Subject: Three-line cap for GL45 solvent bottles

Hello,

We supply HPLC laboratories. They need a screw cap for GL45 bottles that leads three lines into the bottle, each with its own shut-off tap. Usually one line feeds the pump, one admits gas or air, and one is a return or spare. Staff change bottles with all the tubes connected, and the tubes must not get twisted.

The bottles have the GL45 thread to DIN 168 and a glass rim that is flat from 30 to 39.5 mm across. The cap's skirt may reach no more than 22 mm below the rim. Each line takes 1/4-28 UNF flat-bottom fittings above and below, with the port floor 6.4 to 8.5 mm down. The nuts have 10 mm heads. An open line should be at least 1.4 mm clear.

The solvents are water, methanol, ethanol and acetonitrile. Nothing that touches them may contaminate them, so no grease. Gas pressure reaches 0.3 bar. Caps go from a cold store at -10 °C to a drying oven at 180 °C. Closing by hand, at about 2 N m, must seal the bottle.

A tap should shut with one push of a gloved finger, at no more than 15 N, and stay where it is left. Labs want to take the taps out for rinsing and renew worn seals themselves.

Bottles stand close together under a shelf. Without fittings, the cap must stay within a 65 mm circle and 60 mm of height, with the taps in any position. Small bottles tip easily, so please keep it under 120 g.

We expect to sell 1,500 a year. Works cost should stay below 60 euros, with tooling spread over five years. A small plastics machine shop will make it. It has no thread mill, and its taps stop 1.5 pitches short of a hole's floor.

Regards,
Purchasing, laboratory supplies

The designer's answer:

**What the bottle, the tubes and the finger ask**

The cap has three load cases.
- Closing: 2 N m on the ring. With friction of 0.16 at radii of 22 mm (thread) and 19 mm (ring on body), the clamp force is 2,000 / (0.64 + 0.16 × 41) ≈ 280 N.
- Gas: 0.03 MPa over a 37 mm circle lifts with 32 N, so clamping has ample reserve. The difficulty is keeping the seal tight as soft plastic creeps.
- Tap: up to 15 N from a finger.

**Changing a bottle without twisting the tubes**

1. *Two parts, free to turn.* A one-piece cap would turn the tubes about 2.4 times at every bottle change. So a screw ring turns around a body that can stand still with its tubes.

2. *Captive ring.* The body has a 33.3 mm neck in the ring's 34.2 mm opening, between a 41 mm flange below and a 34.6 mm bead above. The bead snaps through once, at a strain of 0.4 / 34.6 = 1.2%. The neck is 2.9 mm long and the ring's top 2.5 mm thick, which leaves 0.4 mm of end play. At 180 °C the PTFE neck grows by about 0.7 mm, and the ring still turns.

**Three taps inside 65 by 60 mm**

3. *Taps built into the body.* Bought valves, say 25 mm long, would simplify the body. On top of a plain body about 40 mm high they reach 65 mm. At the side of a 33.6 mm barrel they reach a circle of 84 mm. Both break the space limit, and three valves add cost. Instead, a plug crosses each line radially.

4. *Plug cock, not needle valve.* A needle takes several turns and needs a stem packing. A cross-drilled plug shuts in a quarter turn, which is one push, and its own surface seals the line and the stem.

5. *Port circle of 17 mm.* The lower nuts must pass the 30 mm bottle bore. Their heads reach 13.5 mm from the axis, which leaves 1.5 mm. The heads are 4.7 mm apart.

6. *Plug height.* The plug axes lie 15 mm below the top: 8.3 mm of port, 2.7 mm of wall and half of an 8 mm seat.

**Sealing on glass with only fluoropolymer wet**

7. *A lip backed by rubber.* An O-ring on the glass would touch solvent. A solid PTFE face would creep and lose its force. So a 0.5 mm PTFE lip meets the glass, and a 34 x 2 mm FKM O-ring sits dry behind it in a 1.75 mm groove. If the lip bends up by 0.15 mm, the cord is squeezed to 1.6 mm, or 20%.

8. *Land and slit.* A land 0.15 mm high, from 35 to 37 mm across, takes the load: 280 N / 113 mm² ≈ 2.5 MPa. A 0.8 mm slit frees the lip inward to 28.5 mm. That is inside the bottle's bore, so the rigid underside never rests on the glass.

**A tap that seals without grease or spring**

9. *Interference.* The FEP plug is 8.08 mm in an 8.00 mm seat, over 6.8 mm of length. With a modulus of 500 MPa, the pressure is about 500 / 2 × 0.08 / 8 = 2.5 MPa. At least 2.1 mm of sealing length lies on each side of the 2.4 mm flow hole. With friction of 0.06, the torque is 2.5 × π × 8 × 6.8 × 0.06 × 4 ≈ 103 N mm. That also holds the setting.

10. *Snap collar.* An 8.2 mm collar drops into an 8.4 mm groove near the mouth, outside the sealing zone. It has 15-degree ramps on both sides, so the plug can be drawn out again.

11. *Drain.* A 2 mm vent leads from each seat floor to a 4 mm hole in the middle of the underside. The plug traps no air as it goes in, and anything that creeps past its nose returns to the bottle.

12. *Handle.* A 3 x 18 mm stainless grooved pin stands out about 10.4 mm on one side of the plug. Pushed 13.2 mm from the plug's axis, it needs 103 / 13.2 ≈ 8 N. It leans outward by 10 degrees, which leaves 5.5 mm for a fingertip between its tip and the barrel; a straight pin would leave 3.0 mm. Upright is open.

**Making 1,500 a year**

- *Body, PTFE.* PTFE cannot be injection moulded, so the body is turned from rod in two chuckings. The ports are turned in an indexing eccentric chuck. The thread runs out after 5.9 mm into a relief of 6.5 x 2.4 mm that reaches the floor, because the shop's taps stop short and it has no thread mill. The seats are cut on the mill and reamed after the passages are drilled.
- *Screw ring, PPS-GF40.* Polypropylene melts below 180 °C. The ring holds about 14 cm³, so in steel it would weigh about 110 g and use up almost the whole mass limit. A machined aluminium ring is light enough, but needs threading and fluting one by one. A mould serves 7,500 rings in five years; if it costs 20,000 euros, that is 2.70 euros each. The cost aim therefore decides for injection moulding. It asks for 1 degree of draft, flutes open toward the top, and twelve notches in the foot that hold the ring while the threaded core unscrews.
- *Plug, FEP.* Turned from rod in one chucking. One jig serves both cross holes, so they stay in one plane.
- *Bought:* ISO 8745 pins and the O-ring.

**Order of assembly**

1. Deburr, wash and dry all pieces.
2. Stretch the O-ring over the lip into its groove.
3. Push the body up through the ring on an arbor press until the bead snaps through.
4. Press a pin into each plug, plain end first.
5. Push in the plugs, pins upright. They reach 25.2 mm from the axis and would not pass the ring's opening, so they go in last.
6. Test swivel, tap force and leakage.

**Check against the brief**

- Tubes not twisted: not shown. The other hand must hold the body as well as the bottle while the ring is tightened or broken loose, as friction under load drags on the body with up to 280 × 0.16 × 19 ≈ 850 N mm. If trials show that it can't, the body needs flats for a key. The loose ring turns without limit.
- GL45 neck: met; thread 45.3 x 4 mm, skirt about 21 mm below the rim when tight.
- Fittings: met; floors 8.3 mm down. Only 0.9 diameters of thread remain above the relief, so nuts go in finger-tight, 300 N mm at most.
- Open line: met with the pin upright; 1.6 mm bore, all of it clear with the plug at either end of its play. With a flow hole of 1.6 mm, a pin left 5 degrees off would narrow the line to 1.6 - 4 × sin 5° ≈ 1.25 mm. The plug's flow hole is therefore 2.4 mm, at the cost of 0.4 mm of sealing length on each side. The whole bore then stays clear at 5 degrees, and (1.6 + 2.4) / 2 - 4 × sin 8° ≈ 1.44 mm at 8 degrees.
- Solvents: met; only PTFE and FEP are wet, without grease.
- Sealing at 2 N m and 0.3 bar: to be tested, at 0.5 bar.
- -10 to 180 °C: met by the materials, which all serve from -15 to 200 °C. Heat eases the plugs' fit and no spring takes up creep, so tap tightness after the oven is to be tested. A slack tap gets a new plug; if a single oven run slackens it, the plugs need a spring before release.
- Tap force of 15 N, and taps staying where they are left: to be tested. The estimate is 9.5 N to break away, and up to a third more when new.
- Taps out for rinsing, seals renewed: missed. Drawing a plug takes an estimated 90 N, pulled by its head. Fingers slip on smooth FEP before that, so a puller that clamps the head has to be designed. Levering the pin along the plug's axis can damage the head. The O-ring hooks out with the ring on. Renewing a worn lip is missed, as it is one piece with the body; it must become a separate part.
- Space: met; a circle of about 57.5 mm with the taps shut, 54.4 mm high with the ring at the end of its play.
- Mass: met, 91 g.
- Cost: not costed. The shop's hours, a moulder's price for tool and rings, the rod and the bought pieces have to be added up against 60 euros before release. The moulded ring, built-in taps and stock pins keep the cost down; the puller, the separate lip and the check valve named below add to it.
- Air in place of drawn solvent: missed. No interlock makes the user open a vent before drawing liquid. The pump could then pull a vacuum until the glass implodes. The body needs a fluoropolymer check valve above the drain that lets air into the bottle without passing a tap, and the model has none. Its opening pressure and flow have to be worked out from the pump's draw and the vacuum that the bottle bears, and its shape from the room there is: 7 mm between the heads of the upper nuts, and 11.8 mm from the drain to the top. No cap may be sold until the valve is in and tested for flow and, like the lip, for tightness at 0.5 bar.

Other trade-offs: the collar catches by only 0.1 mm a side, so collar and seat are held to 0.02 mm. The bead is solid, so the ring is meant to stay on. Nothing marks open or shut, and a pin meets the ring only at about 141 degrees.

design.py (build123d, millimetres) builds the pieces and their assembly, and ends with product, the parts list, where each made piece names the folder of its shop programs. Its other words: bodies: what moves as one, the first standing still; joins: how the copies of a body hold; joints: a tree, each at 0 in the pose drawn; holds_by: the pair that keeps a setting, or hand, or load; stops: copies that meet at the end of a range; order: each copy with the way it comes from, and how far; show: about six seconds of the product at work; yearly: how many are made in a year; spec: the ratings, loads, sizes and flows of such a product.

FILE: design.py
"""GL45 bottle distributor cap: a PTFE body with three plug cocks swivels in a fluted screw ring."""
from math import cos, radians, sin, tan

from build123d import *


RIM_D, RIM_H = 54, 5.5
GRIP_D, GRIP_H = 52, 26.4  # across the foot of the flutes; height of their crests
RING_H, CROWN_D = 27.5, 46  # the flat crown; the flutes run out in arches through the round shoulder outside it
OPENING_D, OPENING_LEAD = 34.2, 0.5  # strains the bead by 1.2% as it passes
FLUTES, FLUTE_R, FLUTE_DEPTH, FLUTE_PHASE = 24, 7, 0.9, 12
RING_EDGE, FOOT_R, DRAFT = 0.3, 0.5, 1
GL_D, GL_PITCH, THREAD_Z = 45.3, 4, 8  # GL45 cap thread to DIN 168, above a plain skirt
SKIRT_D, MOUTH_LEAD, CEILING, CEILING_R = 45.8, 0.6, 25, 0.8
NOTCHES, NOTCH_D = 12, 51  # in the foot; they hold the ring in the mould while its core unscrews
NOTCH_W, NOTCH_H, NOTCH_R, NOTCH_DRAFT = 3, 1.2, 0.5, 5

# Body
BODY_D, TOP, TOP_R = 33.6, 54, 0.8
BEAD_D, BEAD_LAND, BEAD_LEAD = 34.6, 0.4, 30  # snaps through the ring's opening
NECK_D, FLANGE_D, FLANGE_T = 33.3, 41, 2  # still clear of the opening and of the thread's crests at 200 C
END_PLAY = 0.4  # between flange and ceiling
ORING_D, CORD, GROOVE_W = 34, 2, 1.75  # 80 Shore A, squeezed 17 to 25% at 1.5 to 3 N m
LIP_D, LIP_T = 38, 0.5  # the O-ring can be hooked out between lip and thread
LIP_ROOT_D, SLIT_W = 28.5, 0.8  # the slit frees the lip over the whole rim of the bottle
LAND_ID, LAND_OD, LAND_H = 35, 37, 0.15  # seals on the flat of a GL45 neck's rim
PORTS, PORT_CIRCLE, PORT_MOUTH = 3, 17, 6.6
PORT_D, PORT_PITCH, PORT_DEPTH = 6.35, 0.907, 8.3  # 1/4-28 UNF flat-bottom port, 8.5 deep at most
RELIEF_D, RELIEF_W = 6.5, 2.4  # the thread runs out into this, so that a nut reaches the floor
PASSAGE_D = 1.6
DRAIN_D, DRAIN_PAST, DRAIN_POINT, VENT_D = 4, 2, 118, 2  # the ends of the seats vent and drain into the bottle
COCK_DROP = 15  # of the plugs' axes below the top face

# Plug and seat; places along them (_AT) are measured from the body's axis
SEAT_D = 8
SEAT_MOUTH, SEAT_LEAD = 8.6, 30  # countersink that leads the plug in
SEAT_AT, PILOT_AT, PILOT_D = 4.4, 3.6, 7.8  # end of the reamed seat, and flat floor of its drilled pilot
CATCH_D, CATCH_AT, CATCH_W = 8.4, 14, 2  # groove for the plug's collar
PLUG_FIT = 0.08  # interference of the sealing zone, which also holds the setting
STEM_PLAY = 0.04  # the stem runs in the seat's mouth
NOSE_AT, NOSE_D, NOSE_L = 3.7, 7, 1.5
FLOW_D = 2.4  # wider than the passage, which stays clear with the pin 5 degrees off
COLLAR_D, COLLAR_LAND = 8.2, 0.4  # keeps the plug in, yet is low enough for the mouth to spring back behind it
RAMP = 15  # on both sides of the collar, so that the plug can be drawn for cleaning or renewal
HEAD_AT, HEAD_R = 25.2, 1
PIN_D, PIN_L, PIN_EDGE = 3, 18, 0.3  # ISO 8745 grooved pin, in a drilled hole of its own size
RIDGE_D, RIDGE_L = 3.08, 6  # where its three ridges bite into the plug; they are drawn as one swelling
PIN_AT, PIN_TIP, PIN_LEAN = 21.3, 14.4, 10  # the pin leans outward
SHUT, SWING = 90, 141  # the cock is shut; its pin meets the ring

FLANGE_TOP = CEILING - END_PLAY
GROOVE_TOP = FLANGE_TOP - FLANGE_T
LIP_TOP = GROOVE_TOP - GROOVE_W
UNDERSIDE = LIP_TOP - LIP_T
SEAL_Z = UNDERSIDE - LAND_H
BEAD_TOP = RING_H + BEAD_LAND + (BEAD_D - BODY_D) / 2 / tan(radians(BEAD_LEAD))
THREAD_DEPTH = PORT_DEPTH - RELIEF_W
COCK_Z = TOP - COCK_DROP
MOUTH_AT = BODY_D / 2 - (SEAT_MOUTH - SEAT_D) / 2 / tan(radians(SEAT_LEAD))
DRAIN_TIP = COCK_Z + DRAIN_PAST + DRAIN_D / 2 / tan(radians(DRAIN_POINT / 2))
PLUG_D, STEM_D = SEAT_D + PLUG_FIT, SEAT_D - STEM_PLAY
COLLAR_AT = CATCH_AT - (COLLAR_D - STEM_D) / 2 / tan(radians(RAMP))
RAMP_AT = COLLAR_AT - COLLAR_LAND - (COLLAR_D - PLUG_D) / 2 / tan(radians(RAMP))
PIN_PLACE = Pos(PIN_AT, 0, 0) * Rot(0, PIN_LEAN, 0)
AZIMUTHS = [-90 + 360 / PORTS * i for i in range(PORTS)]
PORT_FACES = [(TOP, 1), (UNDERSIDE, -1)]
COCKS = [Rot(0, 0, a) * Pos(0, 0, COCK_Z) for a in AZIMUTHS]


def polar(r, azimuth, z):
    return [r * cos(radians(azimuth)), r * sin(radians(azimuth)), z]


def make_ring():
    slope = tan(radians(DRAFT))
    crest_r = GRIP_D / 2 - slope * (GRIP_H - RIM_H)
    with BuildPart() as ring:
        # Grip and top, with flutes that lean in with the draft
        with BuildSketch(Plane.XZ) as section:
            with BuildLine():
                shoulder = TangentArc((CROWN_D / 2, RING_H), (crest_r, GRIP_H), tangent=(1, 0))
                Polyline(shoulder @ 0, (OPENING_D / 2, RING_H), (OPENING_D / 2, CEILING + 2 * OPENING_LEAD),
                         (OPENING_D / 2 + OPENING_LEAD, CEILING), (GL_D / 2, CEILING), (GL_D / 2, RIM_H), (GRIP_D / 2, RIM_H), shoulder @ 1)
            make_face()
            fillet(section.vertices().sort_by_distance((GL_D / 2, CEILING))[0], CEILING_R)
        revolve(axis=Axis.Z)
        with Locations((0, 0, RIM_H)), PolarLocations(GRIP_D / 2 - FLUTE_DEPTH + FLUTE_R, FLUTES, FLUTE_PHASE):
            Cylinder(FLUTE_R, 2 * RING_H, rotation=(0, -DRAFT, 0), mode=Mode.SUBTRACT)
        fillet(ring.edges().filter_by_position(Axis.Z, GRIP_H - RING_EDGE, RING_H - RING_EDGE).filter_by(GeomType.LINE, reverse=True), RING_EDGE)
        # Plain rim, blended into the flutes
        with BuildSketch(Plane.XZ) as section:
            Polygon((GL_D / 2, 0), (RIM_D / 2, 0), (RIM_D / 2 - slope * RIM_H, RIM_H), (GL_D / 2, RIM_H), align=None)
            fillet(section.vertices().sort_by_distance((RIM_D / 2, RIM_H))[0], RING_EDGE)
        revolve(axis=Axis.Z)
        ledge = ring.faces().filter_by(Plane.XY).sort_by(Axis.Z)[1]
        fillet(ledge.inner_wires()[0].edges(), FOOT_R)
        # Mouth and skirt below the thread, and notches in the foot
        with BuildSketch(Plane.XZ):
            Polygon((0, 0), (SKIRT_D / 2 + MOUTH_LEAD, 0), (SKIRT_D / 2, MOUTH_LEAD), (GL_D / 2, THREAD_Z), (0, THREAD_Z), align=None)
        revolve(axis=Axis.Z, mode=Mode.SUBTRACT)
        with BuildPart(mode=Mode.PRIVATE) as tooth:
            with BuildSketch():
                RectangleRounded(2 * NOTCH_W, NOTCH_W, 2 * NOTCH_R, align=(Align.MAX, Align.CENTER))
            extrude(amount=NOTCH_H, taper=NOTCH_DRAFT)
            fillet(tooth.edges().group_by(Axis.Z)[-1], NOTCH_R)
        with PolarLocations(NOTCH_D / 2, NOTCHES, 180 / NOTCHES):
            add(tooth.part, mode=Mode.SUBTRACT)
    return ring.part


def make_body():
    with BuildPart() as body:
        # From the drain outward: underside, land, lip, slit, O-ring groove, flange, neck, bead, barrel
        # The lip is drawn flat, as turned; off the bottle the O-ring dishes it by 0.2
        with BuildSketch(Plane.XZ) as section:
            Polygon((0, DRAIN_TIP), (DRAIN_D / 2, COCK_Z + DRAIN_PAST), (DRAIN_D / 2, UNDERSIDE),
                    (LAND_ID / 2, UNDERSIDE), (LAND_ID / 2, SEAL_Z), (LAND_OD / 2, SEAL_Z),
                    (LIP_D / 2, UNDERSIDE), (LIP_D / 2, LIP_TOP), (LIP_ROOT_D / 2, LIP_TOP),
                    (LIP_ROOT_D / 2, LIP_TOP + SLIT_W), (ORING_D / 2, LIP_TOP + SLIT_W), (ORING_D / 2, GROOVE_TOP),
                    (FLANGE_D / 2, GROOVE_TOP), (FLANGE_D / 2, FLANGE_TOP), (NECK_D / 2, FLANGE_TOP), (NECK_D / 2, RING_H),
                    (BEAD_D / 2, RING_H), (BEAD_D / 2, RING_H + BEAD_LAND), (BODY_D / 2, BEAD_TOP),
                    (BODY_D / 2, TOP), (0, TOP), align=None)
            fillet(section.vertices().sort_by_distance((BODY_D / 2, TOP))[0], TOP_R)
        revolve(axis=Axis.Z)
        # 1/4-28 UNF ports
        for z, outward in PORT_FACES:
            with Locations(*[Plane(tuple(polar(PORT_CIRCLE / 2, a, z)), z_dir=(0, 0, outward)) for a in AZIMUTHS]):
                CounterSinkHole(PORT_D / 2, PORT_MOUTH / 2, THREAD_DEPTH, 90)
                with Locations((0, 0, -THREAD_DEPTH - RELIEF_W / 2)):
                    Cylinder(RELIEF_D / 2, RELIEF_W, mode=Mode.SUBTRACT)
                Hole(PASSAGE_D / 2, TOP - UNDERSIDE)
        # Seats, each across one passage, with a vent from its floor to the drain
        with BuildPart(mode=Mode.PRIVATE) as seat:
            with BuildSketch():
                Polygon((DRAIN_D / 4, 0), (BODY_D / 2, 0), (BODY_D / 2, SEAT_MOUTH / 2), (MOUTH_AT, SEAT_D / 2), (SEAT_AT, SEAT_D / 2),
                        (SEAT_AT, PILOT_D / 2), (PILOT_AT, PILOT_D / 2), (PILOT_AT, VENT_D / 2), (DRAIN_D / 4, VENT_D / 2), align=None)
                with Locations((CATCH_AT, 0)):
                    Rectangle(CATCH_W, CATCH_D / 2, align=(Align.MAX, Align.MIN))
            revolve(axis=Axis.X)
        with Locations(*COCKS):
            add(seat.part, mode=Mode.SUBTRACT)
    return body.part


def make_plug():
    with BuildPart() as plug:
        # From the head inward: stem, collar, sealing zone, nose
        with BuildSketch() as section:
            Polygon((NOSE_AT, 0), (HEAD_AT, 0), (HEAD_AT, STEM_D / 2), (CATCH_AT, STEM_D / 2), (COLLAR_AT, COLLAR_D / 2),
                    (COLLAR_AT - COLLAR_LAND, COLLAR_D / 2), (RAMP_AT, PLUG_D / 2), (NOSE_AT + NOSE_L, PLUG_D / 2),
                    (NOSE_AT, NOSE_D / 2), align=None)
            fillet(section.vertices().sort_by_distance((HEAD_AT, STEM_D / 2))[0], HEAD_R)
        revolve(axis=Axis.X)
        # The flow hole lies in the pin's plane, so that upright is open
        with Locations((PORT_CIRCLE / 2, 0)):
            Hole(FLOW_D / 2)
        with Locations(PIN_PLACE):
            Hole(PIN_D / 2)
    return plug.part


def make_pin():
    with BuildPart() as pin:
        with BuildSketch(Plane.XZ) as section:
            Polygon((0, 0), (RIDGE_D / 2, 0), (RIDGE_D / 2, RIDGE_L), (PIN_D / 2, RIDGE_L + 1), (PIN_D / 2, PIN_L), (0, PIN_L), align=None)
            chamfer([section.vertices().sort_by_distance((PIN_D, end))[0] for end in (0, PIN_L)], PIN_EDGE)
        revolve(axis=Axis.Z)
    return pin.part


def make_o_ring():
    with BuildPart() as o_ring:
        Torus((ORING_D + CORD) / 2, CORD / 2)
    return o_ring.part


if __name__ == "__main__":
    plug, pin = make_plug(), make_pin()
    assembly = Compound(children=[
        Location() * make_body(),  # Body-1
        Location((0, 0, LIP_TOP + GROOVE_W / 2)) * make_o_ring(),  # O-ring-1
        Location() * make_ring(),  # Screw ring-1
        *[cock * plug for cock in COCKS],  # Plug
        *[cock * PIN_PLACE * Pos(0, 0, PIN_TIP - PIN_L) * pin for cock in COCKS],  # Handle pin
    ])

LINES = list(enumerate(AZIMUTHS, 1))
GL_THREAD = {"male": False, "d": GL_D, "pitch": GL_PITCH, "from": [0, 0, THREAD_Z], "to": [0, 0, CEILING]}
PORT_THREADS = [{"male": False, "d": PORT_D, "pitch": PORT_PITCH, "from": polar(PORT_CIRCLE / 2, a, z),
                 "to": polar(PORT_CIRCLE / 2, a, z - outward * THREAD_DEPTH)} for a in AZIMUTHS for z, outward in PORT_FACES]
FLARE_T, NECK_LEAD = 0.8, 3  # a tube's flare with its washer; from a GL45 neck's rim to its thread
FITTING_TURN = round((PORT_DEPTH - FLARE_T) / PORT_PITCH * 360, -1)
RING_TURN = round((SEAL_Z + END_PLAY - NECK_LEAD - THREAD_Z) / GL_PITCH * 360, -1)
FITTING_CURVE = [[0, 10], [FITTING_TURN - 180, 30], [FITTING_TURN, 300]]
ON_FLUTES = [GRIP_D / 2 - FLUTE_DEPTH, 0, (RIM_H + GRIP_H) / 2]
ON_PIN = polar(PIN_AT + (PIN_TIP - 1) * sin(radians(PIN_LEAN)), AZIMUTHS[0], COCK_Z + (PIN_TIP - 1) * cos(radians(PIN_LEAN)))

product = {
    "name": "GL45 HPLC bottle cap with three stopcocks",
    "yearly": 1500,
    "pieces": {
        "Body": {"folder": "body", "material": "PTFE", "finish": "white plastic", "threads": PORT_THREADS},
        "Screw ring": {"folder": "screw_ring", "material": "PPS-GF40", "finish": "#353130 plastic", "threads": [GL_THREAD]},
        "Plug": {"folder": "plug", "material": "FEP", "finish": "#ccd5dc translucent plastic"},
        "Handle pin": {"bought": f"half-length taper grooved pin ISO 8745 {PIN_D} x {PIN_L}, A1", "material": "stainless steel 303",
                       "finish": "stainless steel", "grams": 1},
        "O-ring": {"bought": f"ORING {ORING_D}x{CORD}", "material": "rubber FKM", "finish": "black rubber"},
    },
    "bodies": {"body": ["Body-1", "O-ring-1"], "ring": ["Screw ring-1"],
               **{f"plug {n}": [f"Plug-{n}", f"Handle pin-{n}"] for n, _ in LINES}},
    # The snaps hold along their axes only: ring and plugs still turn
    "joins": [["Screw ring-1", "Body-1", "snap"],
              *[[f"Plug-{n}", "Body-1", "snap"] for n, _ in LINES],
              *[[f"Handle pin-{n}", f"Plug-{n}", "press"] for n, _ in LINES]],
    "joints": [
        {"name": "swivel", "type": "hinge", "on": "body", "moves": "ring", "at": [0, 0, RING_H], "axis": [0, 0, 1]},
        *[{"name": f"cock {n}", "type": "hinge", "on": "body", "moves": f"plug {n}", "at": polar(PORT_CIRCLE / 2, a, COCK_Z),
           "axis": polar(1, a, 0), "range": [-SWING, SWING], "holds_by": [f"Plug-{n}", "Body-1"]} for n, a in LINES],
    ],
    # Nothing marks open or shut; a pin meets the ring only well past shut
    "stops": [{"joint": f"cock {n}", "at": end, "between": [f"Handle pin-{n}", "Screw ring-1"]}
              for n, _ in LINES for end in (-SWING, SWING)],
    "order": [
        {"put": ["Body-1"]},
        {"put": ["O-ring-1"], "from": [0, 0, -1], "travel": 10},  # stretched over the lip
        {"put": ["Screw ring-1"], "from": [0, 0, 1], "travel": TOP + 5},  # once, over the bead, on an arbor press
        *[step for n, a in LINES for step in (
            {"group": f"cock {n}", "steps": [{"put": [f"Plug-{n}"]},
                                            {"put": [f"Handle pin-{n}"], "from": polar(-tan(radians(PIN_LEAN)), a, -1), "travel": PIN_L + 2}]},  # plain end first
            {"put": [f"@cock {n}"], "from": polar(1, a, 0), "travel": 20})],
    ],
    "show": [
        *[{"move": {f"cock {n}": SHUT}, "seconds": 0.8} for n, _ in LINES],
        {"move": {"swivel": -360}, "seconds": 2},
        *[{"move": {f"cock {n}": 0}, "seconds": 0.6} for n, _ in LINES],
    ],
    "spec": {
        "size": [RIM_D, RIM_D, TOP], "grams": 91, "bar": 0.5, "range_c": [-15, 200],
        "mates": [["Screw ring-1", "GL45 cap"], ["Body-1", "1/4-28 port"]],
        "wetted": ["Body-1", *[f"Plug-{n}" for n, _ in LINES]],
        "meets": ["water", "ethanol", "methanol", "acetonitrile", "autoclave"],
        "flows": [{"of": "solvent", "bar": 0.5, "bore": PASSAGE_D, "open": {f"cock {n}": 0}, "shut": {f"cock {n}": SHUT},
                   "in": polar(PORT_CIRCLE / 2, a, UNDERSIDE + 2), "out": polar(PORT_CIRCLE / 2, a, TOP - 2)} for n, a in LINES],
        "loads": [{"on": "Handle pin-1", "newtons": 12, "way": [1, 0, 0], "at": ON_PIN}],
        "acts": [
            {"act": "fitting nut", "mate": "1/4-28 fitting", "from": 0, "to": FITTING_TURN,
             "at": polar(PORT_CIRCLE / 2, AZIMUTHS[0], UNDERSIDE), "hold": "Body-1",
             "by": ["thread friction", "dip tube's flare on the port floor"], "curve": FITTING_CURVE, "source": "usual value"},
            {"act": "lift", "mate": "bench", "from": 0, "to": 200, "grip": "Screw ring-1", "at": ON_FLUTES,
             "by": ["weight"], "curve": [[0, 0.9], [200, 0.9]], "source": "worked"},
            # On closing and opening, the other hand holds the bottle as well as the body
            {"act": "screw cap close", "mate": "GL45 neck", "from": 0, "to": RING_TURN, "grip": "Screw ring-1", "at": ON_FLUTES,
             "hold": "Body-1", "by": [["Screw ring-1", "Body-1"], ["O-ring-1", "Body-1"], "thread friction", "lip on the bottle's rim"],
             "curve": [[0, 30], [RING_TURN - 35, 50], [RING_TURN - 15, 900], [RING_TURN, 2000]], "source": "worked"},
            {"act": "fitting nut", "mate": "1/4-28 fitting", "from": 0, "to": FITTING_TURN,
             "at": polar(PORT_CIRCLE / 2, AZIMUTHS[0], TOP), "hold": "Body-1",
             "by": ["thread friction", "tube's flare on the port floor"], "curve": FITTING_CURVE, "source": "usual value"},
            {"act": "shut a stopcock", "joint": "cock 1", "from": 0, "to": SHUT, "grip": "Handle pin-1", "at": ON_PIN, "hold": "Body-1",
             "by": [["Plug-1", "Body-1"]], "curve": [[0, 0], [2, 9.5], [6, 8], [SHUT, 8]], "source": "worked"},
            {"act": "screw cap open", "mate": "GL45 neck", "from": RING_TURN, "to": 0, "grip": "Screw ring-1", "at": ON_FLUTES,
             "hold": "Body-1", "by": [["Screw ring-1", "Body-1"], ["O-ring-1", "Body-1"], "thread friction", "lip on the bottle's rim"],
             "curve": [[RING_TURN, 1000], [RING_TURN - 15, 450], [RING_TURN - 35, 50], [0, 30]], "source": "usual value"},
            {"act": "swivel the loose ring", "joint": "swivel", "from": 0, "to": 360, "grip": "Screw ring-1", "at": ON_FLUTES, "hold": "Body-1",
             "by": [["Screw ring-1", "Body-1"]], "curve": [[0, 0.5], [360, 0.5]], "source": "worked"},
            {"act": "open a stopcock", "joint": "cock 1", "from": SHUT, "to": 0, "grip": "Handle pin-1", "at": ON_PIN, "hold": "Body-1",
             "by": [["Plug-1", "Body-1"]], "curve": [[SHUT, 0], [SHUT - 2, 9.5], [SHUT - 6, 8], [0, 8]], "source": "worked"},
        ],
    },
}
